**Bench winding machine for 2 to 5 mm wire**

**Who needs it and why**
- Coil makers and cable shops wind short lengths from bulk reels. The wire arrives curled, and hand winding gives loose, crossed layers.
- They need a machine that pulls one wire from a pay-off, straightens it and lays it in even layers on a spool.

**What it must do**
- Wire: soft aluminium of 2 to 5 mm; soft copper to 3.5 mm (5 mm over its insulation)
- At least 20 m of 5 mm wire on a spool; the spool is ours to design
- At least 35 m/min from the first layer, with up to 180 N of pull
- Spool change without tools
- After a snag, no more than 50 mm of wire may run on: the pay-off's dancer gives no more

**Where it must fit**
- Bench space 600 x 550 mm, height 750 mm at any point of its motion, line plugs excluded
- At most 80 kg
- 230 V single phase on a 10 A circuit; air at 6 bar, G1/4
- The line's fence switch has an M12 plug, its control station a 12-pole M23 plug
- Wire dust and cut ends fall everywhere and must not reach live parts

**Safety**
- It runs inside the line's fence. No drive starts with the fence open, and nothing inside the fence can start or reset it.
- Emergency stop to stop category 1

**Business**
- 50 machines a year
- Works cost 9,000 euros at most, with no more than 3,000 euros of tooling in all
- We are a general machine builder: welding, turning, sheet metal, milling, sawing and painting in house. Suppliers cast, mould, forge, extrude, print, grind, harden, plate and assemble electronics.

**Design reasoning**

**What the wire asks for**

1. **Speed and pull.** I choose a core of 40 mm, so 5 mm wire starts on a circle of 45 mm. 35 m/min needs 248 rpm there; I take 300 rpm, which gives 42 m/min. I size for 200 N of pull. On the last layer, at a radius of 57.5 mm, that is 11.5 N m, or 361 W at 300 rpm.

2. **Spool.** Flanges of 120 mm, 60 mm apart, hold 8 layers of 12 turns: 96 x π x 80 mm = 24 m. The last layer is then level with the flanges. A set screw on the wire's end would take a hexagon key at every change. So a long M6 screw with a 30 mm knob reaches down to it from the top of the spool. By estimate 0.8 N m by hand presses with 900 N; at a friction of 0.15 the wire's two sides then hold 2 x 0.15 x 900 N = 270 N, against 200 N of pull.

3. **The wire pulls at the machine too.** At the top of the traverse it runs 588 mm above the bench: 200 N x 0.588 m = 118 N m. The machine's 68 kg, on feet 186 mm from the middle, resist with only 124 N m. So the foot plates also take four M8 screws from under the bench.

**Which part moves, and which way the spool stands**

4. **Upright spool.** A lying spool with its drive would be about 410 mm long and would fit. But a full copper coil of 4.5 kg would hang on an open end while the operator pulls it off. Upright, it rests on a collar, and motor and gearbox hang into the cabinet, away from wire ends.

5. **The straightener travels, not the spool.** Moving the spool means lifting motor, gearbox, spool and coil: 8 kg before the spindle. The roller head weighs about 4 kg by estimate. A fixed straightener with a travelling eye would bend the straight wire again.

6. **Controls under the mechanics.** A control box beside the deck would fit in 550 mm, but the drive needs 300 mm below the deck's top anyway. One cabinet of 475 x 460 x 360 mm uses that space.

**Turning the spool without a tool to hold it**

7. **Drive.** A 400 W servo motor (1.27 N m) and a 10:1 planetary gearbox give 12 N m at 95% efficiency. A keyed jaw coupling rated 21 N m, 42 N m peak, covers the drive's peak of 36 N m.

8. **Spindle.** 42CrMo4 in two 7006 angular contact bearings. The spool sits on a 30 mm foot and a 16 mm stem. 200 N at the upper flange puts 230 to 240 N on the stem; 52 mm below, its 15.3 mm undercut sees up to 35 N/mm². Two 8 mm pins drive the spool, and two ball plungers snap into its bore.

**Laying turn beside turn**

9. **Traverse.** 5 mm a turn at 300 rpm is 25 mm/s; the stepper's ball screw gives 30 mm/s and 100 N. Wire of 2 mm uses 58 mm of the 66 mm between buffers. Ball screws run back under load, so the actuator has a power-off brake.

10. **Guides.** Four 16 mm shafts run in flanged ball bushings. 200 N on the raised head acts about 110 mm above the short bushings: 22 N m. Short bushings bear only about 4 N m each, so the fourth is of double length and bears 19.7 N m. How the four share the load must be worked out.

**Opening the rollers without losing their setting**

11. **Five rollers.** Three plain ones stand 45 mm apart; two grooved ones press between them. Two tall rollers and a vee lead the wire in. On its way to the coil the wire turns 5 to 14 degrees round the last plain roller, which puts up to 49 N on it.

12. **Air closes, a screw sets.** A hand screw alone would take 6.5 turns of M6 to draw the grooved rollers' rims past a 5 mm wire, and as many back, at every threading. A 25 mm cylinder gives 294 N at 6 bar and shuts the slide against an M6 stop screw, which keeps its setting. By estimate 205 to 250 N of it get past the slide's friction. Bending a 5 mm wire to and fro takes 6 x 20.8 mm³ / 45 mm = 2.8 N a grooved roller for each N/mm² of its yield stress. So 205 N do for up to 37 N/mm²: fully soft aluminium, and little more.

13. **Dry slide.** PTFE liners under shimmed gibs need no oil to catch wire dust.

**Keeping wire ends off live parts**

14. The table is 15 mm steel. Sheet covers with foam rings close its two windows, and a closed cup takes the long guide shaft. The deck above is aluminium: 5 kg, where steel would weigh 14 kg and use most of the mass in hand.

15. **Stops.** The fence switch, door switch and emergency stops lie in both channels of a safety relay. It starts a quick stop at once and cuts drive power after 0.5 s. Reset and start exist only on the outside station.

**How 50 a year are made**

3,000 euros of tooling pay for jigs, not for moulds.
- Frame: sawn 30 x 30 x 2 tube, welded; shells of 1.5 mm sheet with one bend each
- Table: laser-cut, then drilled and tapped in a jig
- Deck: routed plate; the spindle seat and four bushing seats are bored in one set-up, so that spindle and guides stand parallel
- Spindle, rollers, housing, spacers, clamp screw: turned; the seats on spindle and rollers are ground
- Carriage, slide, gibs, bracket: milled
- Shaft cup and cylinder guard: sintered PA12, with no tool
- Bought: motors, gearbox, coupling, cylinder, guides, bearings, valves, controls

**Order of assembly**

1. Weld and coat the cabinet; fit the feet.
2. Wire the mounting plate on the bench, then fit it and the wall devices.
3. Bolt on the table with its covers and valves; fit the posts.
4. Build the spindle unit and screw it to the deck; hang gearbox and motor below.
5. Build the head: shafts, slide, gibs, cylinder, stop screw, rollers. Lower it into the bushings; add stop rod, actuator and sensors.
6. Lower the deck onto its posts; four screws hold all the mechanics.
7. Connect cables and hoses, hang the door, fit the spool and its clamp screw.

**Check against the brief**

- Wire range: to be tested, above all 5 mm aluminium, where the force in hand is small; if it falls short, the cylinder must be larger. For 3.5 mm copper, 205 N do for up to 107 N/mm².
- 20 m a spool: met, 24 m, or 22 m with 11 turns a layer.
- 35 m/min: met, 42 m/min on the first layer.
- 180 N pull: met at the spool, 12 N m / 57.5 mm = 209 N. The rollers' drag takes about 30 N of that, so 180 N at the pay-off isn't shown; it needs less drag or a higher gear ratio.
- Tool-free spool change: met. The spool snaps on, and the wire's clamp is worked by hand and holds 270 N by estimate. Its hold at 200 N is to be tested, and it makes each spool dearer.
- 50 mm run-on: to be tested. About 6.8 J in spool, coil and rotor, braked with 12 N m, gives 0.57 rad or 33 mm, without reaction time. That leaves 9 ms to react at 1.8 m/s; if it takes longer, the controller must slow the outer layers towards 35 m/min.
- Space: met within 600 x 550 x 750 mm, about 533 x 477 mm with gauge and filter and the door shut; 660 mm high with the head raised.
- 80 kg: 68 kg by estimate; to be weighed.
- Supplies and plugs: met; it draws up to 5 A of the 10 A.
- Dust: to be tested.
- Fence, start and stop category 1: provided in the circuit; to be tested.
- Works cost and tooling: not costed; quotes must settle both before release. Bought drives, cut sheet, bar stock and sintered covers serve them.

Weak spots:
- A wire that knots solidly round the head can overload the ball guides; at 200 N there is little in hand. This stays open: the head needs a link that gives way, or larger guides.
- The liners wear, and thinner gib shims must take that up.
- There is no slip clutch, as most of the energy sits in spool and coil, beyond its reach.

design.py (build123d, millimetres) builds the pieces and their assembly, and ends with product, the parts list, where each made piece names the folder of its shop programs. Its other words: bodies: what moves as one, the first standing still; joins: how the copies of a body hold; joints: a tree, each at 0 in the pose drawn; after: joints that move first; holds_by: the pair that keeps a setting, or hand, or load; lifts_off: kept on by its weight, or free to be pulled out; stops: copies that meet at the end of a range; couples: gears, screws, belts and cables; cables: drawn only; order: each copy with the way it comes from, and how far; show: about six seconds of the product at work; comes_out: pulls right out; yearly: how many are made in a year; spec: the ratings, loads, sizes and flows of such a product; turn: leaves its place by turning; drives: what moves each axis; tools: tool points with their payload; unit: two parts of one bought reducer or screw; harnesses: wires and cables with their ends, holds and runs, cut to length. Part 1 of 5:

FILE: design.py
"""Wire winding machine: a servo turns an upright spool, a stepper lifts a five-roller straightening head to lay the wire."""
from math import cos, dist, radians, sin, tan

from build123d import *


# ---------------------------------------------------------------- standards
G_EIGHTH, G_QUARTER = 9.73, 13.16
PITCH = {2: 0.4, 3: 0.5, 4: 0.7, 5: 0.8, 6: 1, 8: 1.25, 10: 1.5, 20: 1.5, G_EIGHTH: 0.907, G_QUARTER: 1.337}  # M20: gland thread, EN 60423
CLEARANCE = {3: 3.4, 4: 4.5, 5: 5.5, 6: 6.6, 8: 9}
COUNTERBORE = {4: 8, 5: 9.5, 8: 14}
COUNTERSINK = {4: 8.96}  # ISO 10642
CAP_HEAD = {3: (5.5, 2.5), 4: (7, 3), 5: (8.5, 4), 6: (10, 5), 8: (13, 6)}  # ISO 4762: head, key
BUTTON_KEY = {3: 2, 4: 2.5, 5: 3}  # ISO 7380
BEARING_7006, BEARING_6900, BEARING_688 = (30, 55, 13), (10, 22, 6), (8, 16, 5)  # bore, outside, width
SERVO_SPIGOT, SERVO_CIRCLE, SERVO_FRAME = 50, 70, 60  # servo 60 and planetary square 60
NEMA_SPIGOT, NEMA_SQUARE, NEMA_FRAME = 22, 31, 42  # NEMA 17
DIN_W, DIN_H = 35, 7.5  # EN 60715 rail
slip = 0.02  # off the shaft of a locating fit
tight, light = 0.015, 0.008  # interference of a pressed outer ring: 6900 and 688
edge = 0.5  # broken edge
RELIEF = {5: (3.8, 2), 6: (4.6, 2), 8: (6.2, 2.5), 10: (7.8, 3), 30: (27.7, 3)}  # thread undercut: diameter, width
LEAD_IN = {5: 0.6, 6: 0.8, 8: 1, 10: 1, 30: 1}  # chamfer at a thread's start
KEY_W, KEY_SEAT, KEY_WAY = 5, 3, 2.3  # DIN 6885 for a shaft of 16: width and height, depth in the shaft and in the hub

# ---------------------------------------------------------------- cabinet
cabinet_l, cabinet_w, cabinet_h, corner_r = 475, 460, 360, 5
cabinet_x = -7.5
foot_h, foot_d, foot_nut_h = 20, 40, 5
sheet_t, seam = 1.5, 0.5
tube, tube_wall, tube_r, vent_d = 30, 2, 4, 4
plug_l, plug_head = 12, 1
frame_l, frame_w = cabinet_l - 2 * sheet_t, cabinet_w - 2 * sheet_t
bay_l, bay_w, bay_h = frame_l - 2 * tube, frame_w - 2 * tube, cabinet_h - 2 * tube
shell_trim = sheet_t + tube_r  # the shells end where an upright's corner begins
gusset_leg, gusset_t, gusset_hole, gusset_snipe = 70, 8, 20, 6
foot_plate_t, hold_down_at = 10, (47, 12)  # M8 screws up through the bench hold the machine against the pull of a snagged wire
bar_w, bar_t = 30, 6
cabinet_mid = foot_h + cabinet_h / 2

# Door in the back wall; places as seen from outside
opening_l, opening_h, opening_r, rim_bar = 392, 280, 12, 6
door_l, door_h, door_depth, door_gap, door_relief = 416, 304, 10, 1, 4
gasket_w, gasket_t = 10, 5  # the rim sinks 1.5 into it, which is 30%
hinge_d, hinge_l, hinge_pin, hinge_reach, hinge_pitch = 10, 30, 6, 7, 200
latch_at, latch_d, latch_flats, latch_reach = (170, 0), 22, 20, 33
cam_w, cam_flat, cam_fall, cam_t = 31, 9, 4, 3  # its wings catch a door that stands 2.5 off its gasket
outlet_at, door_stud_at, floor_stud_at = (-110, 60), (-170, -20), (150, 150)
door_switch_x, door_switch_pitch, door_switch_h = -110, 20, 30
blade_w, blade_t, blade_l, blade_drop, blade_foot, blade_play = 9, 2, 34, 22, (32, 14), (3, 1.5)  # the switch's tongue, and its play in the slot each way
rivet_nut_d, rivet_nut_l, rivet_nut_head = 6, 9.5, 0.8  # M4, for the door switch
door_swing = 189.5  # until it meets the cabinet's corner

# Controls in the left wall; places as seen from outside
device_hole, device_d, device_notch, device_across = 22.5, 22, 3.2, 24.1  # 22 mm control devices and the notch that keeps them from turning, IEC 60947-5-1
guard_at, guard_socket_h, guard_socket_depth = (65, 90), 13, 12  # M12 socket for the switch of the line's fence, without which no drive starts
screen_at, screen_cutout, screen_depth, screen_pitch = (-45, 85), (119, 93), 28, 70
isolator_at, emergency_at = (-155, 85), (130, 90)
station_at, station_d, station_h, station_depth = (-45, -15), 20, 22, 12  # M23 socket for the control station, which stands outside the fence
fan_at, fan_cutout, fan_frame = (120, -70), 92, 116
emergency_depth, isolator_size, isolator_pitch = 38, (44, 46, 48), 14
fan_depth, fan_lead = 45, (-38, 30)
gland_at, gland_d, wall_stud_at = (-105, -112), 16, (-45, -95)
regulator_at, regulator_pitch = (-155, -15), 56
grommet_at, grommet_hole = (-92, -53), 12
wall_ties = {"cord": (-155, -20, 90), "mains high": (-188, 30, 90), "mains low": (-188, -90, 90), "mains back": (-140, -136, 0), "mains front": (60, -136, 0),
             "loom front": (90, 12, 0), "loom middle": (20, 12, 0), "loom station": (-65, 12, 0), "loom back": (-119, 80, 90)}  # tie mounts: place and turn
floor_ties = {"motor 1": (-70, -67, 0), "motor 2": (70, -67, 0), "encoder 1": (-85, -15, 20), "encoder 2": (0, 16, 20), "encoder 3": (85, 38, 5)}
amplifier_tie = (60, 152)  # on its plain side: height and depth
mount_w, mount_h, saddle_l, saddle_w, saddle_h, saddle_floor = 19, 4.5, 16, 12, 7, 2

# Mounting plate; places as seen through the door
plate_l, plate_h, plate_t, plate_rise, plate_stand, plate_screws = 380, 312, 4, 12, 5, (356, 236)
amplifier_at, amplifier_size, amplifier_pitch = (-160, -12), (40, 168, 162), 156
driver_at, driver_size, driver_pitch = (-105, -12), (34, 118, 76), 108
drive_tab, drive_ear = 4, 5
duct_l, duct_w, duct_h, duct_wall, duct_pitch = 225, 25, 60, 1.5, 180
duct_slot, slot_pitch, slot_floor, lid_lip = 8, 15, 10, 1
riser_u, riser_pitch = -57.5, 240  # the upright duct
duct_u, duct_v = riser_u + duct_w / 2 + lid_lip + duct_l / 2, [k * (plate_h - duct_w) / 2 for k in (-1, 0, 1)]
din_l, din_v, din_pitch, din_margin = 200, 72, 175, 2.5
din_at = [(duct_u, -din_v), (duct_u - (duct_l - din_l) / 2, din_v)]  # the upper row ends short of the servo motor, which hangs before it
board_at, board_l, board_h, board_t, board_r, board_screws = (-123, 126), 96, 56, 1.6, 2, (88, 48)
standoff_d, standoff_h = 4.2, 10
BOARD_PLUGS = {"J1": "+24V_SAFE BRAKE RELEASE GRIP OPEN SHUT TOP HOME BOTTOM 0V +24V".split(), "J2": "+VS TOP 0V +VS HOME 0V +VS BOTTOM 0V".split(),
               "J3": "+VC RELEASE_COIL +VC GRIP_COIL OPEN +VS SHUT +VS".split(), "J4": "+VC BRAKE_COIL".split()}  # the nets of the interface board's plugs, from pin 1
plate_earth_at, washer_t, ring_lug_t = (-118, -105), 0.6, 0.8  # earth joints: a toothed washer under the wire's lug
plain_washer, earth_nut_h = (5.3, 10, 1), 4.7  # on an earth stud, between the lug and the nut

# Units on the rails: width, height, depth and depth of the shoulders; size of the wire entries; for each row of them its side (1 above), depth, pitch and names
RAIL_UNITS = {
    "End clamp": ((6, 44, 34, 24), 0, []),
    "Controller": ((70, 90, 75, 44), 3, [(1, 30, 5, "L+ M FE 1M I0 I1 I2 I3 I4 I5 I6 I7"), (-1, 30, 5, "2L+ 2M Q0 Q1 Q2 Q3 I8 I9")]),
    "Safety relay": ((22.5, 87, 114, 54), 3, [(1, 26, 5, "A1 13 27 37"), (1, 40, 5, "A2 14 28 38"), (-1, 26, 5, "S11 S12 S21 S22"), (-1, 40, 5, "S33 S34 47 48")]),
    "Power supply": ((70, 90, 58, 36), 3.5, [(1, 24, 5, "V1- V2- V1+ V2+"), (-1, 16, 7.5, "L N PE")]),
    "Contactor": ((45, 58, 62, 46), 4, [(1, 14, 9, "1 3 5"), (-1, 14, 9, "2 4 6"), (1, 32, 9, "A1 21 22 A2")]),
    "Breaker": ((36, 82, 70, 48), 6, [(1, 14, 18, "1 3"), (-1, 14, 18, "2 4")]),
    "Fuse terminal": ((8, 72, 52, 38), 3.5, [(1, 26, 0, "2"), (-1, 26, 0, "1")]),
    **{name: ((5.2, 65, 47, 42), 3.5, [(1, 16, 0, "1"), (1, 30, 0, "2"), (-1, 16, 0, "3"), (-1, 30, 0, "4")]) for name in ("Terminal", "Earth terminal")}}
rail_claw, bridge_ways, bridge_blade = 4, 4, (2.5, 1, 15)
suppressor_size, suppressor_pitch, suppressor_v = (34, 10, 14), 27, 9  # it plugs into the contactor's front, on A1 and A2

# ---------------------------------------------------------------- table and deck
table_t = 15
deck_l, deck_w, deck_t = 450, 300, 15
post_h, post_grid = 80, (400, 250)
post_af, small_post_af = 18, 14
post_stud, small_post_stud = 12, 8
table_thread, deck_thread = 8, 9.5  # depth of the blind threads
table_z = foot_h + cabinet_h + table_t
deck_z = table_z + post_h + deck_t
line_y = -50  # the wire, the spool and the traverse share this plane
spool_x, lift_x = -164, 134
drive_window, lift_window, lift_window_at, window_r = 100, (60, 80), (138, -62), 4
lift_cover, lift_cover_pitch, lift_cover_way = (84, 88), 74, 32  # under the lift window
drive_cover, drive_cover_x, drive_cover_pitch, drive_cover_play = (102, 128), 2, 114, 1  # under the drive window
lift_gasket, lift_gasket_t, drive_gasket, drive_gasket_t = (lift_cover_way, 46), 12, (81, 94), 4  # foam on the two covers, which actuator and gearbox plate squeeze by a quarter
deck_window, deck_window_y = (47, 119), 0.5  # room for the cylinder in its guard
spare_pitch, spare_y = 12.5, 146.5
line_gland_at, line_gland_d, deck_tie_at = (85, 130), 20, (40, 130)  # the cylinder's lines swing under the deck and are fixed where they pass the table
top_stop_at, top_stop_hole, stop_plate_d, stop_plate_t, stop_plate_pitch = (105, 185), 36, 70, 4, 56  # emergency stop on the table, in reach from every side
lead_seal_at, lead_seal_d, lead_seal_ways = (-20, line_y), 22, {"sensors": (3, 7.4), "earth": (-6, 3.2)}  # place and bore of its two ways
deck_earth_at, table_earth_at = (-60, line_y), (-61, -10)
valve_at, valve_pitch, valve_t, valve_ports, valve_elbow, valve_coil = (0, 32.5), 22, 18, 16, 22, 64  # under the table
dump_at, dump_size, dump_pitch, dump_foot_t, dump_axis, dump_ports = (-133, 52), (40, 40, 36), 52, 3, 14, 68  # soft-start and dump valve under the table
dump_coil, gauge_thread, pressure_switch_l = (20, 22, 30), 7, 30
table_ties = {"sensors": (-20, -100, 90), "sensors front": (45, -125, 0), "cylinder": (45, -45, 90), "cylinder front": (85, -105, 135), "brake": (160, -115, 90),
              "door": (-165, 125, 0), "panel": (-100, -12, 135), "earth": (-61, -95, 90), "valve": (45, 45, 90), "stop": (-10, 160, 0)}  # tie saddles: place and turn

# ---------------------------------------------------------------- spool drive; heights from the deck's top
spool_d, core_d, flange_t, spool_width, spool_seat = 120, 40, 15, 60, 20
spigot_d, spigot_l, spigot_foot_d, spigot_foot_l, spigot_play = 16, 76, 30, 14, 0.06  # it carries the spool at both flanges
spigot_tip_d, spigot_tip_l, spool_bore_l, spool_relief_d, spool_relief_l, spool_pilot = 11, 4, 77, 17, 60, (15.5, 79)
plunger_l, plunger_h, plunger_ball, plunger_out, plunger_catch = 12, 7, 5, 1.3, 0.6  # two balls snap into the spool's bore; free, they stand out 1.5
catch_depth, catch_angle, catch_top = 1, 30, 9.5  # their groove; they bear on its sloping flank and press the spool onto the collar
catch_run = catch_depth / tan(radians(catch_angle))
catch_h = plunger_h - plunger_catch / tan(radians(catch_angle)) - plunger_ball / 2 * tan(radians(catch_angle / 2))
bearing_fit, undercut, undercut_w, seal_undercut_w, centre_d = 0.01, 0.3, 2, 1.3, 5  # k5; grinding reliefs; centre holes
collar_d, collar_t = 64, 9
drive_pin_d, drive_pin_l, drive_pin_pitch, pin_hole_d, pin_hole_l = 8, 16, 48, 8.2, 9
anchor_d, anchor_screw_x, anchor_thread, anchor_knob_d, anchor_knob_h, anchor_gap = 5.5, 14, 14, 30, 10, 5  # a long screw clamps the end of a wire of 2 to 5 in the core's wall; the gap under its knob lets it follow a thin wire
housing_flange_d, housing_flange_t = 100, 10
housing_d, housing_circle = 75, 87
seal_bore, seal_d, seal_t, seal_stop_d = 38, 52, 7, 45  # DIN 3760; the end of its land is the bearings' shoulder
spacer_l, abutment_d, inner_spacer_d = 8, 49, 37
bearing_stack = 2 * BEARING_7006[2] + spacer_l
nut_d, nut_t, nut_thread = 45, 7, 6  # KM6, M30 x 1.5
cover_d, cover_t, cover_spigot, cover_floor, cover_circle, cover_thread = 74, 9.5, 3, 3, 64, 8
cover_gap = 0.5  # the cover stays off the housing, so that its screws clamp the outer rings at any width of theirs
skirt_d, skirt_bore, skirt_pilot, skirt_hole = SERVO_SPIGOT - slip, 44, 4, 10  # the skirt centres the gearbox plate on the spindle
neck_d, neck_l, neck_gap = 22, 5.5, 0.25
drive_d, drive_l, key_l = 16, 20.5, 16
spindle_end = -bearing_stack - nut_t - 1 - neck_l - drive_l
coupling_d, coupling_l, coupling_hub = 40, 50, 17  # jaw coupling, size 19
claw_bore, claw_l, claw_angle, spider_t, spider_bore, spider_preload = 24, 14, 36, 12, 18, 0.05
cover_z, coupling_z = -bearing_stack - cover_spigot - cover_t, spindle_end + drive_l - coupling_l
spindle_key_z, gear_key_z = coupling_z + coupling_l - coupling_hub / 2, coupling_z + coupling_hub / 2
gear_plate, gear_post_grid = 90, 70
gear_plate_t, gear_plate_thread = 12, 7
gear_face = -deck_t - post_h - gear_plate_t
skirt_l = cover_z + deck_t + post_h + skirt_pilot
gearbox_l, gear_flange_t, gear_shaft_l, gear_spigot_h, gear_recess = 85, 8, 35, 7, 4
motor_l, motor_flange_t, motor_shaft_d, motor_shaft_l = 98, 7, 14, 30
socket_h, socket_pitch = 10, 32  # round sockets in the motors' rear faces

# ---------------------------------------------------------------- traverse
shaft_d, shaft_l, shaft_grid = 16, 100, (100, 80)
shaft_step_d, shaft_step_l, shaft_recess = 10, 2, 2.2
shaft_screw_bore, shaft_screw_sink = 10, 3  # low heads leave a web of 4.8 over each shaft
bush_d, bush_l, bush_flats, bush_round, bush_flange_t, bush_grid = 28, 37, 34, 48, 6, (31, 22)  # LM16, flange with two flats
long_guide_at = (-shaft_grid[0] / 2, shaft_grid[1] / 2)  # the guide behind the head is twice as long: its two rows of balls take the wire's tipping moment as a couple
long_bush_l, long_shaft_l = 70, 140
cup_hole, cup_wall, cup_up, cup_down, cup_collar = 22, 1.5, 28, 45, (30, 2)  # the long shaft dips through the table in a closed cup
carriage_gap = 21
lay_down, lay_up, limit_margin = 10, 48, 2  # the reversals of a 2 mm wire; the limits lie so far beyond them, and the buffers as far again
lift_down, lift_up = lay_down + 2 * limit_margin, lay_up + 2 * limit_margin
actuator_l, actuator_screw_d, actuator_screw_l = 60, 8, 180  # the screw stands through the whole case at the top of the traverse
actuator_post_h, actuator_post_grid = 20, (78, 24)
actuator_plate, actuator_plate_t = (94, 44), 6
buffer_bore, buffer_d, buffer_l = 7.8, 14, carriage_gap - lift_down
stop_rod_x, stop_rod_d, stop_rod_stud, stop_rod_af, flat_w, stop_rod_thread = -56, 8, 9, 7, 8, 8
stop_pocket, stop_pocket_depth = (52, 18), 6  # in the deck's underside, for the lower buffer and the upper sensor
flag_drop = lift_up + buffer_l - stop_pocket_depth
stop_rod_l = carriage_gap + deck_t + flag_drop
stop_rod_flats = buffer_l + flat_w - stop_rod_l
flag_d, flag_t, flag_neck_d, flag_neck = 14, 5, 11, 1.5
sensor_x, sensor_gap, sensor_l, sensor_hole = 59.5, 1, 30, 8.4  # sensor M8, at half its range from the flag
sensor_reach = lift_x + stop_rod_x - flag_d / 2 - sensor_gap - sensor_x
home_drop, sensor_slot = 52, 4  # both limit sensors are set in slots, 2 either way
sensor_drops = [flag_drop + flag_neck - lay_up - limit_margin, home_drop, flag_drop + flag_t + lay_down + limit_margin]  # upper limit, home and lower limit under the deck
bracket_w, bracket_h, bracket_t, bracket_r = 40, 79, 4, 1
ear_l, ear_w, ear_t, bracket_screw = 22, 10, 8, 14  # its two ears under the deck
bracket_pitch = bracket_w - ear_w

# ---------------------------------------------------------------- roller head; from the traverse axis and the carriage's top
carriage_l, carriage_w, carriage_t, carriage_r = 170, 110, 10, 10
carriage_at = (7, 5)
head_sink = 0.3  # the slide runs over the head of the actuator's screw
carriage_back = carriage_at[1] + carriage_w / 2
head_z = deck_z + carriage_gap + carriage_t
wire_d, wire_end = 5, 523
roller_d, roller_h, tall_h, roller_pitch = 26, 20, 80, 45
roller_bore, roller_spacer_d, roller_spacer_bore, roller_foot_bore = 19, 13, 10.2, 10.1
seat_float = 0.3  # under the upper outer ring, so that the spacer alone sets the bearings apart
roller_foot_d, roller_foot_h = 18, 5
axle_head_d, axle_head_t, axle_land, axle_key = 16, 1.5, 0.5, 5
axle_thread, axle_fit, axle_pilot_l = 10, 0.01, 6.5  # g6 shank; chip room under the socket
wire_h = roller_foot_h + roller_h / 2
anchor_h = head_z + wire_h - deck_z - spool_seat
anchor_screw_l = spool_width + 2 * flange_t + anchor_gap - anchor_h - wire_d + anchor_d / 2  # from its knob to the thickest wire
first_turn = flange_t + wire_d / 2 - anchor_h  # the traverse with the wire at the lower flange
slide_x = -15
plain_at = [(slide_x + k * roller_pitch, -(roller_d + wire_d) / 2) for k in (-1, 0, 1)]
tall_x, tall_pitch = 71, 50
tall_at = [(tall_x, k * tall_pitch / 2) for k in (-1, 1)]
guide_w, guide_h, guide_t, guide_root_r, guide_slope, guide_edge_r = 40, 42, 6, 4, 35, 1.5
guide_faces, guide_root_h = (-84, 94), carriage_t + wire_h - wire_d / 2
guide_mouth = guide_root_r / cos(radians(guide_slope)) + (guide_h - guide_root_h - guide_root_r) * tan(radians(guide_slope))  # half of it
exit_floor, exit_slope = guide_root_h - 1.5, 20  # the exit vee's root is cut away behind the last plain roller, round which the wire turns to the coil
guide_foot_l, guide_foot_w, guide_foot_t, guide_foot_r, guide_screw, guide_pitch = 17, 24, 4, 6, 11, 12  # its seat leaves 5 round the next axle's thread
guide_relief_w, guide_relief_r = 4, 1
guide_seat, guide_notch, corner_relief_d = (2 * guide_foot_l + 0.4, guide_foot_w + 0.1), guide_w + 0.2, 3
liner_w, liner_l, liner_t, sole_l = 3.5, 56, 1, 60  # the slide runs dry on four strips, long enough for the cylinder's leverage
liner_bond = 0.1  # the epoxy's share of a liner's thickness; the strips are ground to size once they are bonded
slide_l, slide_w, slide_h, slide_front, slide_lip = 75, 38, 30 - liner_t, 19, 4.5 - liner_t
slide_back = slide_front + slide_w
slide_mouth, notch_l, notch_w, notch_r = 24, 21, 7, 2
notch_floor, notch_corner, lug_thread, slide_root_r = 6, 6, 6.5, 0.5
liner_pitch = slide_l + 2 * slide_root_r + liner_w
groove_roller_d, groove_root_d, groove_w, groove_inset = 30, 18, 16, 7.5
groove_depth = (groove_roller_d - groove_root_d) / 2
groove_r = (groove_w ** 2 / 4 + groove_depth ** 2) / (2 * groove_depth)
groove_bore, groove_spacer_bore, shim_d, shim_t, stack_float = 14, 8.2, 10.5, 0.5, 0.2
mouth_h = roller_h + 2 * shim_t + stack_float
roller_pin_l, roller_pin_fit = 28, 0.005  # h6: it slides through the bearings and is tight in the lips
groove_at = [(slide_x + k * roller_pitch / 2, slide_front + groove_inset) for k in (-1, 1)]
gib_span, gib_foot, gib_w, gib_h, gib_front, gib_sink = 102, 9, 13, 10, 4, 1
gib_play = 0.1  # off a gib's outer side; its guiding side lies on the groove's inner wall
gib_shim_w, gib_shim_t = 8.6, 0.5  # picked from 0.3 to 0.8 in steps of 0.05, for 0.05 to 0.1 of play; a thinner one takes up wear
gib_screw, gib_pitch, slide_play, gib_back = 5, 55, 0.05, slide_front + sole_l
gib_l = gib_back - gib_front
tail_right, tail_r, tail_gap, pocket_r = 38, 2, 57, 3  # the carriage runs on under the gibs, on both sides of the cylinder bracket
groove_land = 14  # the gibs' grooves stop under the rollers' feet, whose threads keep their whole length
gib_y, gib_rebate, tongue_span = gib_back - gib_l / 2, gib_sink + slide_lip + 2 * liner_t + slide_play, gib_span - 2 * (gib_foot + slide_play)
stroke, cylinder_bore, cylinder_square, cylinder_l, cylinder_grid = 25, 25, 40, 57.5, 28
cylinder_x, cylinder_y, cylinder_drop = -10, 48, 37
cylinder_ports, cylinder_gland, piston_t, cylinder_sink = (11, 52), 10, 18, 5.5
reed_d, reed_l, reed_x, reed_y, reed_slit = 4, 20, 7, 17.5, 2.5  # cylinder switches in their groove
reed_point, magnet_open = 10, cylinder_gland + stroke + piston_t / 2  # from a switch's lead to where it senses; the piston's magnet with the slide open
rod_d, rod_out, rod_thread, rod_pitch, rod_run_out = 12, 5, 17.5, 1.25, 2.5
lug_w, lug_t, lug_y, lug_foot_l, lug_foot_t, lug_pitch, lug_toe, lug_slot, lug_r = 28, 6, 36, 20, 5, 16, 9, 14.5, 1
lug_way, lug_way_at = (lug_w + 2, lug_foot_l + stroke + 3, 3.5), (cylinder_x, lug_y + (lug_foot_l - lug_t - stroke) / 2)
lug_screw_y, lug_drop = slide_back - notch_w - (slide_w - notch_w - slide_mouth) / 2, cylinder_drop + liner_t
joint_d, joint_l, joint_neck, joint_flange, joint_af, joint_bore = 20, 13, 14, 3, 17, 10.5
joint_groove = lug_t + 0.1
fork_w, fork_t, fork_h, fork_y, fork_slot, fork_bevel = 40, 8, 32, 81, 13, 5
fork_base_w, fork_shelf, fork_pitch, fork_leg_t, fork_leg_hole, fork_thread, fork_r = 50, 6, 41, 8, 22, 12.5, 5.5
fork_leg_w = cylinder_square + 1
shroud_y, shroud_l, shroud_h, shroud_wall, shroud_r = 73, 70, 77, 1.5, 2  # the cylinder's guard still fills the deck's window at the top of the traverse
shroud_screw_y, shroud_thread = (70, 84), 6
shroud_way, needle_hole, needle_h = (22, 12), 6, 10  # ways for the lines, and for a screwdriver to the speed controllers
tie_post, tie_post_x, tie_slot = (9, 8, 15), -17.5, (4, 2)  # under the guard, one for each line
depth_h, wire_bend = wire_h, 0.5  # the stop screw's height; the grooved rollers bend the wire this far between the plain ones
depth_set = slide_front + groove_inset - (groove_root_d + wire_d) / 2 + wire_bend  # the slide's travel as set
reed_shut = depth_set + 1.5  # midway between the settings for wire of 5 and of 2; the switch is on for 3.5 either way
depth_l, depth_thread, depth_shank_d, depth_head_d, depth_head_t, depth_key, depth_pilot_l = 79, 27, 8, 13, 4, 3, 4.5
depth_nut_w, depth_nut_l, depth_nut_flange, depth_nut_t = fork_slot - 0.1, fork_t - 0.5, (27, 21), 3
depth_nut_pitch, depth_nut_drop = 20, 11  # its two screws
lock_d, lock_l, lock_af = 14, 8, 12
depth_y = slide_front + slide_mouth - depth_set
turns_back = (fork_y + fork_t - depth_nut_l - depth_y - depth_l + depth_thread + RELIEF[6][1]) / PITCH[6]  # until the screw's shoulder meets its nut
turns_in = (stroke - depth_set) / PITCH[6]  # until the slide has its whole stroke
turns_off = (depth_y + depth_l - fork_y - fork_t) / PITCH[6]  # until the lock sleeve leaves the screw's tail

# ---------------------------------------------------------------- helpers
ON = (Align.CENTER, Align.CENTER, Align.MIN)
UNDER = (Align.CENTER, Align.CENTER, Align.MAX)
DOWN, BACK, FRONT, LEFT, RIGHT = Rot(180, 0, 0), Rot(-90, 0, 0), Rot(90, 0, 0), Rot(0, -90, 0), Rot(0, 90, 0)  # where z then points


def grid(dx, dy, at=(0, 0)):
    """The corners of a rectangle; a pair if one side is 0."""
    return [(at[0] + x, at[1] + y) for x in sorted({-dx / 2, dx / 2}) for y in sorted({-dy / 2, dy / 2})]


def circle(d, start=45, at=(0, 0)):
    """Four places on a bolt circle."""
    return [(at[0] + d / 2 * cos(radians(a)), at[1] + d / 2 * sin(radians(a))) for a in range(start, start + 360, 90)]


def places(points, z=0, facing=Rot(0, 0, 0)):
    return [Pos(x, y, z) * facing for x, y in points]


def stepped(z, *steps):
    """Half section of a turned piece: (diameter, length) upward from z."""
    points = [(0, z)]
    for d, length in steps:
        points += [(d / 2, z), (d / 2, z + length)]
        z += length
    return Face(Wire.make_polygon([(r, 0, h) for r, h in [*points, (0, z)]]))


def rims(piece, *which):
    """The round edges of these (diameter, height)."""
    return [e for e in piece.edges().filter_by(GeomType.CIRCLE) if any(abs(2 * e.radius - d) < 0.005 and abs(e.arc_center.Z - z) < 0.005 for d, z in which)]


def tapped(d, depth):
    """A blind thread, with its core hole three pitches deeper."""
    Cylinder(d / 2, depth, align=UNDER, mode=Mode.SUBTRACT)
    Cylinder(round(d - PITCH[d], 1) / 2, depth + 3 * PITCH[d], align=UNDER, mode=Mode.SUBTRACT)


def sunk(d):
    """Depth of the counterbore for a cap screw."""
    return d + 0.4


def counterbored(d, depth):
    CounterBoreHole(CLEARANCE[d] / 2, COUNTERBORE[d] / 2, sunk(d), depth)


def countersunk(d, depth, below=0):
    Cylinder(CLEARANCE[d] / 2, depth, align=UNDER, mode=Mode.SUBTRACT)
    Cone(d / 2, COUNTERSINK[d] / 2 + below, (COUNTERSINK[d] - d) / 2 + below, align=UNDER, mode=Mode.SUBTRACT)


def hexagon(af, z):
    with BuildSketch(Plane.XY.offset(z)) as sketch:
        RegularPolygon(af / 2, 6, major_radius=False)
    return sketch.sketch


post_at = grid(*post_grid)
gear_post_at = grid(gear_post_grid, gear_post_grid, (spool_x, line_y))
actuator_post_at = grid(*actuator_post_grid, (lift_x, line_y))
short_guide_at = [at for at in grid(*shaft_grid) if at != long_guide_at]
bush_places = [Pos(lift_x + x, line_y + y) * Rot(0, 0, 90 if y > 0 else 0) for x, y in [*short_guide_at, long_guide_at]]  # the rear pair is turned to clear the cylinder
cup_at = (lift_x + long_guide_at[0], line_y + long_guide_at[1])
stop_pocket_at = (lift_x + stop_rod_x - (stop_pocket[0] - stop_pocket[1]) / 2, line_y)
plunger_places = [Pos(0, 0, spool_seat + plunger_h) * facing * Pos(0, 0, spigot_foot_d / 2 + plunger_catch - plunger_out) for facing in (LEFT, RIGHT)]
bush_screw_places = [bush * at for bush in bush_places for at in places(grid(*bush_grid))]
bracket_screw_at = grid(0, bracket_pitch, (sensor_x - bracket_screw, line_y))
lift_way_at = (lift_x - lift_window_at[0], line_y - lift_window_at[1])
blade_at = (-door_switch_x, bay_h / 2 - rivet_nut_head - blade_drop - (blade_foot[1] - blade_t) / 2)  # the middle of its foot on the door
window_screw_at = grid(lift_cover_pitch, 0, lift_window_at) + grid(0, drive_cover_pitch, (spool_x, line_y))
table_m4_at = [table_earth_at, *window_screw_at, *grid(0, dump_pitch, dump_at), *[at[:2] for at in table_ties.values()]]
gusset_hole_at = grid(bay_l - 2 * gusset_hole, bay_w - 2 * gusset_hole)
guide_places = [Pos(guide_faces[0], 0, -carriage_t), Pos(guide_faces[1], 0, -carriage_t) * Rot(0, 0, 180)]
guide_screw_places = [guide * p for guide in guide_places for p in places(grid(0, guide_pitch, (guide_screw, 0)), 0, DOWN)]
guide_corner_at = grid(0, guide_notch - 1, (guide_faces[1] - guide_t + 0.5, 0))
gib_places = [Pos(slide_x, gib_y, -gib_sink) * Rot(0, 0, a) * Pos(-gib_span / 2, 0) for a in (0, 180)]
gib_screw_at = grid(gib_span - 2 * gib_screw, gib_pitch, (slide_x, gib_y))
lug_screw_at = grid(lug_pitch, 0, (cylinder_x - slide_x, lug_screw_y - slide_front))
depth_nut_screw_at = grid(depth_nut_pitch, 0, (0, -depth_nut_drop))
depth_nut_place = Pos(slide_x, fork_y + fork_t, depth_h) * BACK * Rot(0, 0, 180)
shroud_screw_places = [Pos(cylinder_x + k * fork_leg_w / 2, y, -carriage_t - fork_shelf / 2) * facing for k, facing in ((-1, LEFT), (1, RIGHT)) for y in shroud_screw_y]
tie_post_at = [(cylinder_x + tie_post_x, cylinder_y + y) for y in cylinder_ports]
hub_places, hub_screw_place = [Pos(0, 0, coupling_l) * DOWN, Pos(0, 0, 0)], Pos(13, -5, coupling_hub / 2) * FRONT
skirt_hole_places = [Pos(0, 0, coupling_z - cover_z) * at for at in (hub_places[0] * hub_screw_place, Pos(0, 0, coupling_l / 2) * BACK)]
port_places = [Pos(0, cylinder_square / 2, z) * BACK for z in cylinder_ports]
input_screw_place = Pos(10.5, 4, 7) * BACK


# ---------------------------------------------------------------- cabinet
def frame_tube():
    with BuildSketch() as section:
        RectangleRounded(tube, tube, tube_r)
        RectangleRounded(tube - 2 * tube_wall, tube - 2 * tube_wall, tube_r - tube_wall, mode=Mode.SUBTRACT)
    return section.sketch


def make_upright():
    with BuildPart() as p:
        extrude(frame_tube(), cabinet_h)
    return p.part


def make_rail(length):
    with BuildPart() as p:
        extrude(frame_tube(), length / 2, both=True)
        with Locations(Pos(tube / 2, 0, 0) * RIGHT):
            Hole(vent_d / 2, 2 * tube_wall)  # weld vent
    return p.part


def make_long_rail():
    return make_rail(bay_l)


def make_cross_rail():
    return make_rail(bay_w)


def make_door_rail():
    with BuildPart() as p:
        add(make_rail(bay_l))
        with Locations([Pos(tube / 2, 0, x) * RIGHT for x, _ in grid(door_switch_pitch, 0, (door_switch_x, 0))]):
            Hole(rivet_nut_d / 2, 2 * tube_wall)
    return p.part


def make_corner_plate(thickness, hole):
    with BuildPart() as p:
        with BuildSketch():
            Polygon((gusset_snipe, 0), (gusset_leg, 0), (gusset_leg, gusset_snipe), (gusset_snipe, gusset_leg), (0, gusset_leg), (0, gusset_snipe), align=None)
        extrude(amount=thickness)
        with Locations((gusset_hole, gusset_hole)):
            Hole(hole / 2)
    return p.part


def make_foot_plate():
    with BuildPart() as p:
        add(make_corner_plate(foot_plate_t, 10))  # M10
        with Locations(hold_down_at):
            Hole(8 / 2)  # M8
    return p.part


def make_gusset():
    return make_corner_plate(gusset_t, CLEARANCE[6])


def make_plate_bar():
    with BuildPart() as p:
        with Locations((0, sheet_t / 2)):
            Box(bar_w, bay_h - sheet_t, bar_t, align=UNDER)  # from the floor to the top rail
        with Locations(grid(0, plate_screws[1], (0, plate_rise))):
            Hole(5 / 2)  # M5
    return p.part


def make_floor():
    with BuildPart() as p:
        with BuildSketch():
            Rectangle(bay_l + tube, bay_w + tube)
            with Locations(grid(bay_l + tube, bay_w + tube)):
                Rectangle(tube + 2 * seam, tube + 2 * seam, mode=Mode.SUBTRACT)
            with Locations(floor_stud_at):
                Circle(5 / 2, mode=Mode.SUBTRACT)  # clinch stud
        extrude(amount=sheet_t)
    return p.part


def shell_plan(rear):
    """Each shell has one bend, and is laid on the frame over that corner; they meet on the front left and the back right upright."""
    with BuildSketch() as plan:
        RectangleRounded(cabinet_l, cabinet_w, corner_r)
        RectangleRounded(frame_l, frame_w, corner_r - sheet_t, mode=Mode.SUBTRACT)
        with Locations((-shell_trim, shell_trim) if rear else (shell_trim, -shell_trim)):
            Rectangle(cabinet_l, cabinet_w, mode=Mode.INTERSECT)
    return plan.sketch


left_wall = Plane((-cabinet_l / 2, 0, 0), (0, -1, 0), (-1, 0, 0))
back_wall = Plane((0, cabinet_w / 2, 0), (-1, 0, 0), (0, 1, 0))


def make_front_shell():
    with BuildPart() as p:
        extrude(shell_plan(rear=False), cabinet_h / 2, both=True)
    return p.part


def make_rear_shell():
    with BuildPart() as p:
        extrude(shell_plan(rear=True), cabinet_h / 2, both=True)
        with BuildSketch(back_wall):
            RectangleRounded(opening_l, opening_h, opening_r)
        extrude(amount=-sheet_t, mode=Mode.SUBTRACT)
        with BuildSketch(left_wall):
            with Locations(screen_at):
                Rectangle(*screen_cutout)
            with Locations(fan_at):
                Rectangle(fan_cutout, fan_cutout)
            with Locations(isolator_at, emergency_at):
                Circle(device_hole / 2)
                Rectangle(device_notch, device_across - device_hole / 2, align=(Align.CENTER, Align.MIN))
            for d, points in ((gland_d + 0.3, [gland_at, guard_at]), (station_d + 0.3, [station_at]), (5, [wall_stud_at]), (grommet_hole, [grommet_at]),
                              (CLEARANCE[5], grid(regulator_pitch, 0, regulator_at))):
                with Locations(points):
                    Circle(d / 2)
        extrude(amount=-sheet_t, mode=Mode.SUBTRACT)
    return p.part


def rim_band(width):
    """A band along the middle of the door's rim."""
    with BuildSketch() as band:
        for grow, mode in ((rim_bar + width, Mode.ADD), (rim_bar - width, Mode.SUBTRACT)):
            RectangleRounded(opening_l + grow, opening_h + grow, opening_r + grow / 2, mode=mode)
    return band.sketch


def make_door_rim():  # stiffens the opening and presses into the door's gasket; its ends are welded shut at the bottom
    with BuildPart() as p:
        extrude(rim_band(rim_bar), rim_bar)
        with Locations((0, -(opening_h + rim_bar) / 2)):
            Box(2 * seam, rim_bar, rim_bar, align=ON, mode=Mode.SUBTRACT)
    return p.part


def make_door():  # a tray with open, relieved corners
    bend = 2 * sheet_t
    with BuildPart() as p:
        for plane, across, along in ((Plane.XZ, door_l, door_h), (Plane.YZ, door_h, door_l)):
            with BuildSketch(plane):
                with Locations((0, -door_depth)):
                    RectangleRounded(across, 2 * door_depth, bend)
                    RectangleRounded(across - 2 * sheet_t, 2 * (door_depth - sheet_t), bend - sheet_t, mode=Mode.SUBTRACT)
                    Rectangle(across, door_depth, align=(Align.CENTER, Align.MAX), mode=Mode.SUBTRACT)
            extrude(amount=along / 2 - door_relief, both=True)
        with BuildSketch():
            with Locations(latch_at):
                Circle(device_hole / 2)
                Rectangle(2 * latch_d, latch_flats + 0.2, mode=Mode.INTERSECT)
            with Locations(outlet_at):
                Rectangle(fan_cutout, fan_cutout)
            with Locations(door_stud_at):
                Circle(5 / 2)
            with Locations(grid(door_switch_pitch, 0, blade_at)):
                Circle(CLEARANCE[4] / 2)
        extrude(amount=-sheet_t, mode=Mode.SUBTRACT)
    return p.part


drive_screw_at = grid(0, amplifier_pitch, amplifier_at) + grid(0, driver_pitch, driver_at)
din_screw_at = [at for rail in din_at for at in grid(din_pitch, 0, rail)]
duct_screw_at = grid(0, riser_pitch, (riser_u, 0)) + [at for v in duct_v for at in grid(duct_pitch, 0, (duct_u, v))]
board_hole_at = [*grid(*board_screws), (0, 0)]
standoff_at = [(board_at[0] + x, board_at[1] + y) for x, y in board_hole_at]


def make_mounting_plate():
    with BuildPart() as p:
        with BuildSketch():
            RectangleRounded(plate_l, plate_h, corner_r)
        extrude(amount=-plate_t)
        with Locations(grid(*plate_screws)):
            Hole(CLEARANCE[5] / 2)
        with Locations(*drive_screw_at, *din_screw_at, *duct_screw_at, plate_earth_at):
            Hole(4 / 2)  # M4
        with Locations(standoff_at):
            Hole(standoff_d / 2)  # clinch standoffs
    return p.part


def make_interface_board():
    with BuildPart() as p:
        with BuildSketch():
            RectangleRounded(board_l, board_h, board_r)
        extrude(amount=board_t)
        with Locations(board_hole_at):
            Hole(3.2 / 2)
    return p.part


# ---------------------------------------------------------------- table and deck
def make_table():
    with BuildPart() as p:
        with BuildSketch():
            with Locations((cabinet_x, 0)):
                RectangleRounded(cabinet_l, cabinet_w, corner_r)
            with Locations((spool_x, line_y)):
                RectangleRounded(drive_window, drive_window, window_r, mode=Mode.SUBTRACT)
            with Locations(lift_window_at):
                RectangleRounded(*lift_window, window_r, mode=Mode.SUBTRACT)
            with Locations(top_stop_at):
                Circle(top_stop_hole / 2, mode=Mode.SUBTRACT)
            with Locations(lead_seal_at):
                Circle(lead_seal_d / 2, mode=Mode.SUBTRACT)
        extrude(amount=-table_t)
        with Locations(post_at):
            Hole(8 / 2)  # M8; they take the lifting eyes before the posts go in
        with Locations(line_gland_at):
            Hole(line_gland_d / 2)  # M20 x 1.5
        with Locations(cup_at):
            Hole(cup_hole / 2)
        with Locations(grid(stop_plate_pitch, 0, top_stop_at)):
            tapped(4, table_thread)
        with Locations((cabinet_x, 0)), Locations(places(gusset_hole_at, -table_t, DOWN)):
            tapped(6, table_thread)
        with Locations(places(table_m4_at, -table_t, DOWN)):
            tapped(4, table_thread)  # earth, window covers, dump valve and tie saddles
        with Locations(places(grid(0, valve_pitch, valve_at), -table_t, DOWN)):
            tapped(3, table_thread)  # valve
    return p.part


def make_window_cover():
    """Keeps fingers and wire ends out of the cabinet."""
    with BuildPart() as p:
        with BuildSketch():
            RectangleRounded(*lift_cover, window_r)
            with Locations(lift_way_at):
                RectangleRounded(lift_cover_way, lift_cover_way, window_r, mode=Mode.SUBTRACT)  # way for the actuator's screw and leads
        extrude(amount=-sheet_t)
        with Locations(grid(lift_cover_pitch, 0)):
            Hole(CLEARANCE[4] / 2)
    return p.part


def make_drive_cover():  # closes the drive window round the gearbox
    with BuildPart() as p:
        with BuildSketch():
            with Locations((drive_cover_x, 0)):
                RectangleRounded(*drive_cover, window_r)
            RectangleRounded(SERVO_FRAME + 2 * drive_cover_play, SERVO_FRAME + 2 * drive_cover_play, corner_r, mode=Mode.SUBTRACT)
        extrude(amount=-sheet_t)
        with Locations(grid(0, drive_cover_pitch)):
            Hole(CLEARANCE[4] / 2)
    return p.part


def make_roof_gasket(inside, outside, thickness):
    """Keeps wire dust and cut ends off the live parts below."""
    with BuildPart() as p:
        with BuildSketch():
            RectangleRounded(outside, outside, window_r)
            RectangleRounded(inside, inside, window_r, mode=Mode.SUBTRACT)
        extrude(amount=thickness)
    return p.part


def make_lift_gasket():
    return make_roof_gasket(*lift_gasket, lift_gasket_t)


def make_drive_gasket():
    return make_roof_gasket(*drive_gasket, drive_gasket_t)


def make_shaft_cup():  # keeps the cabinet's roof shut, and fingers from under the long shaft
    outside = cup_hole - 0.3
    with BuildPart() as p:
        revolve(stepped(-cup_down, (outside, cup_down), cup_collar, (outside, cup_up - cup_collar[1])))
        with Locations((0, 0, cup_up)):
            Hole(outside / 2 - cup_wall, cup_up + cup_down - cup_wall)
    return p.part


def make_stop_plate():  # carries the emergency stop over the thick table, and is its yellow ground
    with BuildPart() as p:
        with BuildSketch():
            Circle(stop_plate_d / 2)
            Circle(device_hole / 2, mode=Mode.SUBTRACT)
            Rectangle(device_notch, device_across - device_hole / 2, align=(Align.CENTER, Align.MIN), mode=Mode.SUBTRACT)
        extrude(amount=-stop_plate_t)
        with Locations(grid(stop_plate_pitch, 0)):
            Hole(CLEARANCE[4] / 2)
    return p.part


def make_deck():
    with BuildPart() as p:
        with BuildSketch():
            Rectangle(deck_l, deck_w)
            with Locations((lift_x + cylinder_x, deck_window_y)):
                RectangleRounded(*deck_window, window_r, mode=Mode.SUBTRACT)
        extrude(amount=-deck_t)
        with BuildSketch(Plane.XY.offset(-deck_t)):
            with Locations(stop_pocket_at):
                SlotOverall(*stop_pocket)
        extrude(amount=stop_pocket_depth, mode=Mode.SUBTRACT)
        with Locations(post_at):
            counterbored(8, deck_t)
        with Locations((spool_x, line_y)):
            Hole(housing_d / 2)
            with Locations(circle(housing_circle, 0)):
                Hole(5 / 2)  # M5
        with Locations(bush_places):
            Hole(bush_d / 2)  # bush seat LM16
        with Locations(bush_screw_places):
            Hole(4 / 2)  # M4
        with Locations((lift_x + stop_rod_x, line_y)):
            Hole(CLEARANCE[stop_rod_d] / 2)
        with Locations(grid(spare_pitch, 0, (spool_x, spare_y))):
            Hole(3 / 2)  # M3, for an accessory sensor
        with Locations(places(gear_post_at + actuator_post_at, -deck_t, DOWN)):
            tapped(5, deck_thread)
        with Locations(places([*bracket_screw_at, deck_earth_at, deck_tie_at], -deck_t, DOWN)):
            tapped(4, deck_thread)
    return p.part


def make_post(af, height, d, stud):
    """A hexagon post: a stud with its relief below, a thread above."""
    root, relief = RELIEF[d]
    with BuildPart() as p:
        Cylinder(0.6 * af, height, align=ON)
        chamfer(p.edges().filter_by(GeomType.CIRCLE), 0.1 * af + 0.2)  # takes the corners off the hexagon
        extrude(hexagon(af, 0), height, mode=Mode.INTERSECT)
        revolve(stepped(-stud, (d, stud - relief), (root, relief)))
        chamfer(rims(p, (d, -stud)), LEAD_IN[d])
        with Locations((0, 0, height)):
            tapped(d, 2 * d)
    return p.part


def make_deck_post():
    return make_post(post_af, post_h, 8, post_stud)


def make_gearbox_post():
    return make_post(small_post_af, post_h, 5, small_post_stud)


def make_actuator_post():
    return make_post(small_post_af, actuator_post_h, 5, small_post_stud)


# ---------------------------------------------------------------- spool drive
def make_spool():
    height, bore = spool_width + 2 * flange_t, spigot_foot_d / 2
    with BuildPart() as p:
        revolve(stepped(0, (spool_d, flange_t), (core_d, spool_width), (spool_d, flange_t)))
        chamfer(rims(p, *[(spool_d, z) for z in (0, flange_t, height - flange_t, height)]), edge)
        revolve(stepped(0, (spigot_foot_d, flange_t), (spool_relief_d, spool_relief_l - flange_t), (spigot_d, spool_bore_l - spool_relief_l)), mode=Mode.SUBTRACT)
        Cylinder(spool_pilot[0] / 2, spool_pilot[1], align=ON, mode=Mode.SUBTRACT)  # room for the reamer's lead
        with BuildSketch(Plane.XZ):  # lead-in and groove for the plungers' balls
            Polygon((bore, 0), (bore + catch_depth, 0), (bore, catch_run), align=None)
            Polygon((bore, catch_h), (bore + catch_depth, catch_h + catch_run), (bore + catch_depth, catch_top), (bore, catch_top), align=None)
        revolve(mode=Mode.SUBTRACT)
        with Locations(grid(0, drive_pin_pitch)):
            Hole(pin_hole_d / 2, pin_hole_l)
        with Locations(Pos(core_d / 2, 0, anchor_h) * RIGHT):
            Hole(anchor_d / 2, core_d / 2)
        with Locations((anchor_screw_x, 0, height)):
            Hole(6 / 2, flange_t)  # M6 wire clamp
            Hole((6 - PITCH[6]) / 2, height - anchor_h)  # way for its pin, down to the wire
    return p.part


def make_wire_clamp_screw():  # worked by hand from above the spool; the knob's knurl isn't drawn
    pin, relief = RELIEF[6]
    with BuildPart() as p:
        revolve(stepped(-anchor_screw_l, (pin, anchor_screw_l - anchor_thread - relief), (6, anchor_thread), (pin, relief), (anchor_knob_d, anchor_knob_h)))
        chamfer(rims(p, (pin, -anchor_screw_l), (6, -anchor_thread - relief), (anchor_knob_d, 0), (anchor_knob_d, anchor_knob_h)), edge)
    return p.part


def key_seat(z):
    """The outline of a key on the floor of its seat, on the side of the shaft that lies away from the coupling's slits."""
    with BuildSketch(Plane((KEY_SEAT - drive_d / 2, 0, z), (0, 0, 1), (-1, 0, 0))) as outline:
        SlotOverall(key_l, KEY_W)
    return outline.sketch


def make_spindle():
    seat, top = BEARING_7006[0] + bearing_fit, spool_seat + spigot_l  # shaft seat 7006, k5; KM6 thread
    foot, stem = spigot_foot_d - spigot_play, spigot_d - spigot_play
    with BuildPart() as p:
        revolve(stepped(spindle_end, (drive_d, drive_l), (neck_d, neck_l), (30, nut_thread), RELIEF[30], (seat, bearing_stack - 1 - undercut_w), (seat - 2 * undercut, undercut_w),
                        (seal_bore, spool_seat - collar_t - seal_undercut_w), (seal_bore - 2 * undercut, seal_undercut_w), (collar_d, collar_t),
                        (foot - 2 * undercut, seal_undercut_w), (foot, spigot_foot_l - seal_undercut_w),
                        (stem - 2 * undercut, undercut_w), (stem, spigot_l - spigot_foot_l - undercut_w - spigot_tip_l)))
        with Locations((0, 0, top)):
            Cone(stem / 2, spigot_tip_d / 2, spigot_tip_l, align=UNDER)
        chamfer(rims(p, (drive_d, spindle_end), (30, spindle_end + drive_l + neck_l), (seal_bore, 0), (foot, spool_seat + spigot_foot_l)), LEAD_IN[30])
        chamfer(rims(p, (collar_d, spool_seat), (collar_d, spool_seat - collar_t)), edge)
        with Locations(Pos(0, 0, top), Pos(0, 0, spindle_end) * DOWN):
            Cone(0, centre_d / 2, centre_d * cos(radians(30)), align=UNDER, mode=Mode.SUBTRACT)
        with Locations(places(grid(0, drive_pin_pitch), spool_seat)):
            Hole((drive_pin_d - slip) / 2, collar_t)
        with Locations(plunger_places[0]):
            Hole(8 / 2)  # M8, for both plungers
        extrude(key_seat(spindle_key_z), KEY_W, mode=Mode.SUBTRACT)
    return p.part


def make_bearing_housing():
    bottom, seat = cover_gap - bearing_stack - cover_spigot, BEARING_7006[1]  # housing seat 7006
    web = (housing_flange_t - seal_t) / 2
    with BuildPart() as p:
        revolve(stepped(bottom, (housing_d - slip, -bottom), (housing_flange_d, housing_flange_t)))
        revolve(stepped(bottom, (seat, -bottom), (abutment_d, web), (seal_stop_d, web), (seal_d, seal_t)), mode=Mode.SUBTRACT)
        chamfer(rims(p, (housing_d - slip, bottom), (seat, bottom), (housing_flange_d, housing_flange_t), (seal_d, housing_flange_t)), edge)
        with Locations(places(circle(housing_circle, 0), housing_flange_t)):
            counterbored(5, housing_flange_t)
        with Locations(places(circle(cover_circle, 0), bottom, DOWN)):
            tapped(4, cover_thread)
    return p.part


def make_bearing_cover():  # clamps the outer rings and closes round the spindle's neck; its skirt guards the coupling and enters the gearbox's seat
    spigot = BEARING_7006[1] - slip
    with BuildPart() as p:
        revolve(stepped(-skirt_l, (skirt_d, skirt_l), (cover_d, cover_t), (spigot, cover_spigot)))
        revolve(stepped(-skirt_l, (skirt_bore, skirt_l), (neck_d + 2 * neck_gap, cover_floor), (abutment_d, cover_t)), mode=Mode.SUBTRACT)
        chamfer(rims(p, (spigot, cover_t + cover_spigot), (cover_d, 0), (cover_d, cover_t), (skirt_d, -skirt_l), (skirt_bore, -skirt_l)), edge)
        with Locations(circle(cover_circle, 0)):
            Hole(CLEARANCE[4] / 2)
        with Locations(skirt_hole_places):
            Cylinder(skirt_hole / 2, skirt_d, align=ON, mode=Mode.SUBTRACT)  # way to the upper hub's screw, and sight of the spider
    return p.part


def make_ring(bore, outside, length):
    with BuildPart() as p:
        with BuildSketch():
            Circle(outside / 2)
            Circle(bore / 2, mode=Mode.SUBTRACT)
        extrude(amount=length)
    return p.part


def make_outer_spacer():  # ground as a pair with the inner spacer
    return make_ring(abutment_d, BEARING_7006[1] - 0.1, spacer_l)

def make_inner_spacer():
    return make_ring(BEARING_7006[0] + 0.1, inner_spacer_d, spacer_l)


def make_gearbox_plate():
    with BuildPart() as p:
        with BuildSketch():
            RectangleRounded(gear_plate, gear_plate, corner_r)
        extrude(amount=gear_plate_t)
        Hole(SERVO_SPIGOT / 2)  # planetary square 60 mount
        with Locations(places(circle(SERVO_CIRCLE), 0, DOWN)):
            tapped(5, gear_plate_thread)
        with Locations(places(grid(gear_post_grid, gear_post_grid), 0, DOWN)):
            counterbored(5, gear_plate_t)
    return p.part


# ---------------------------------------------------------------- traverse
def make_actuator_plate():
    with BuildPart() as p:
        with BuildSketch():
            RectangleRounded(*actuator_plate, corner_r)
        extrude(amount=actuator_plate_t)
        Hole(NEMA_SPIGOT / 2)  # NEMA 17 mount
        with Locations(grid(NEMA_SQUARE, NEMA_SQUARE)):
            Hole(CLEARANCE[3] / 2)
        with Locations(grid(*actuator_post_grid)):
            Hole(CLEARANCE[5] / 2)
    return p.part


def make_stop_rod():  # carries both buffers and the sensors' flag
    with BuildPart() as p:
        revolve(stepped(-stop_rod_l, (stop_rod_d, stop_rod_l), RELIEF[6], (6, stop_rod_stud - RELIEF[6][1])))
        chamfer(rims(p, (6, stop_rod_stud), (stop_rod_d, -stop_rod_l)), LEAD_IN[6])
        with Locations(Pos(0, 0, -stop_rod_l) * DOWN):
            tapped(4, stop_rod_thread)
        with Locations(places(grid(0, stop_rod_d), stop_rod_flats)):
            Box(stop_rod_d, stop_rod_d - stop_rod_af, flat_w, mode=Mode.SUBTRACT)
    return p.part


def make_sensor_flag():  # the sensors see its rim; its neck backs the lower buffer
    with BuildPart() as p:
        revolve(stepped(0, (flag_d, flag_t - flag_neck), (flag_neck_d, flag_neck)))
        chamfer(rims(p, (flag_neck_d, flag_t)), 0.3)
        with Locations(DOWN):
            countersunk(4, flag_t)
    return p.part


def make_sensor_bracket():
    heel = (Align.MAX, Align.CENTER, Align.MAX)
    with BuildPart() as p:
        with BuildSketch(Plane.XZ) as section:
            Polygon((0, 0), (-ear_l, 0), (-ear_l, -ear_t), (-bracket_t, -ear_t), (-bracket_t, -bracket_h), (0, -bracket_h), align=None)
            fillet(section.vertices().sort_by_distance((-bracket_t, -ear_t))[0], bracket_r)
        extrude(amount=bracket_w / 2, both=True)
        with Locations((-bracket_t, 0)):
            Box(ear_l, bracket_w - 2 * ear_w, bracket_h, align=heel, mode=Mode.SUBTRACT)  # room for the upper sensor's nut
        with Locations(grid(0, bracket_pitch, (-bracket_screw, 0))):
            Hole(CLEARANCE[4] / 2)
        with Locations(Pos(0, 0, -home_drop) * RIGHT):
            Hole(sensor_hole / 2)
        with BuildSketch(Plane.YZ):
            SlotCenterToCenter(2 * sensor_drops[0] + sensor_slot, sensor_hole, rotation=90)  # open at the top
            with Locations((0, -sensor_drops[2])):
                SlotCenterToCenter(sensor_slot, sensor_hole, rotation=90)
        extrude(amount=-bracket_t, mode=Mode.SUBTRACT)
    return p.part


# ---------------------------------------------------------------- roller head
def make_carriage():
    left = carriage_at[0] - carriage_l / 2
    with BuildPart() as p:
        with BuildSketch() as plan:
            with Locations(carriage_at):
                Rectangle(carriage_l, carriage_w)
            with Locations((left, carriage_back)):
                Rectangle(tail_right - left, gib_back - carriage_back, align=(Align.MIN, Align.MIN))  # tail under the gibs
            ends = plan.vertices().group_by(Axis.X)
            fillet(ends[0] + ends[-1], carriage_r)
            root, tip = plan.vertices().filter_by_position(Axis.X, tail_right - 1, tail_right + 1).sort_by(Axis.Y)
            fillet(root, pocket_r)
            fillet(plan.vertices().sort_by_distance(tip)[0], tail_r)
            with Locations((cylinder_x, gib_back)):
                RectangleRounded(tail_gap, 2 * (gib_back - carriage_back), pocket_r, mode=Mode.SUBTRACT)
            with Locations(lug_way_at):
                RectangleRounded(*lug_way, mode=Mode.SUBTRACT)  # way for the drive lug
        extrude(amount=-carriage_t)
        with BuildSketch():
            with Locations(grid(gib_span - gib_foot, carriage_w + groove_land, plain_at[1])):
                RectangleRounded(gib_foot, carriage_w, pocket_r)
        extrude(amount=-gib_sink - gib_shim_t, mode=Mode.SUBTRACT)  # the grooves locate the gibs
        with BuildSketch(Plane.XY.offset(-carriage_t)):
            with Locations([(x, 0) for x in guide_faces]):
                RectangleRounded(*guide_seat, guide_foot_r)
        extrude(amount=guide_foot_t, mode=Mode.SUBTRACT)  # seats of the wire guides
        with Locations((guide_faces[1], 0)):
            Box(2 * guide_t, guide_notch, carriage_t, align=UNDER, mode=Mode.SUBTRACT)
        with Locations(guide_corner_at):
            Hole(corner_relief_d / 2)  # frees the notch's corners
        with Locations(grid(*shaft_grid)):
            CounterBoreHole(CLEARANCE[5] / 2, shaft_screw_bore / 2, shaft_screw_sink, carriage_t)
        chamfer(rims(p, (shaft_screw_bore, 0)), 0.3)
        with Locations(places(grid(*shaft_grid), -carriage_t)):
            Hole(shaft_step_d / 2, shaft_recess)
        countersunk(4, carriage_t, head_sink)  # actuator screw
        with Locations(plain_at + tall_at):
            Hole(10 / 2)  # M10
        with Locations(*gib_screw_at, *guide_screw_places):
            Hole(4 / 2)  # M4
        with Locations((stop_rod_x, 0)):
            Hole(6 / 2)  # M6
        with Locations(places(grid(fork_pitch, 0, (cylinder_x, carriage_back)), -carriage_t / 2, BACK)):
            tapped(5, fork_thread)
    return p.part


def vee_corners(top, relieved):
    """The flanks of a guide's vee, from this height down to the corners that its root radius rounds."""
    far, near = tan(radians(guide_slope)), tan(radians(exit_slope if relieved else guide_slope))
    depth = guide_h - exit_floor
    root = [(depth * near - guide_mouth, exit_floor), (guide_mouth - depth * far, exit_floor)] if relieved else [(0, guide_h - guide_mouth / far)]
    return [(-guide_mouth - (top - guide_h) * near, top), *root, (guide_mouth + (top - guide_h) * far, top)]
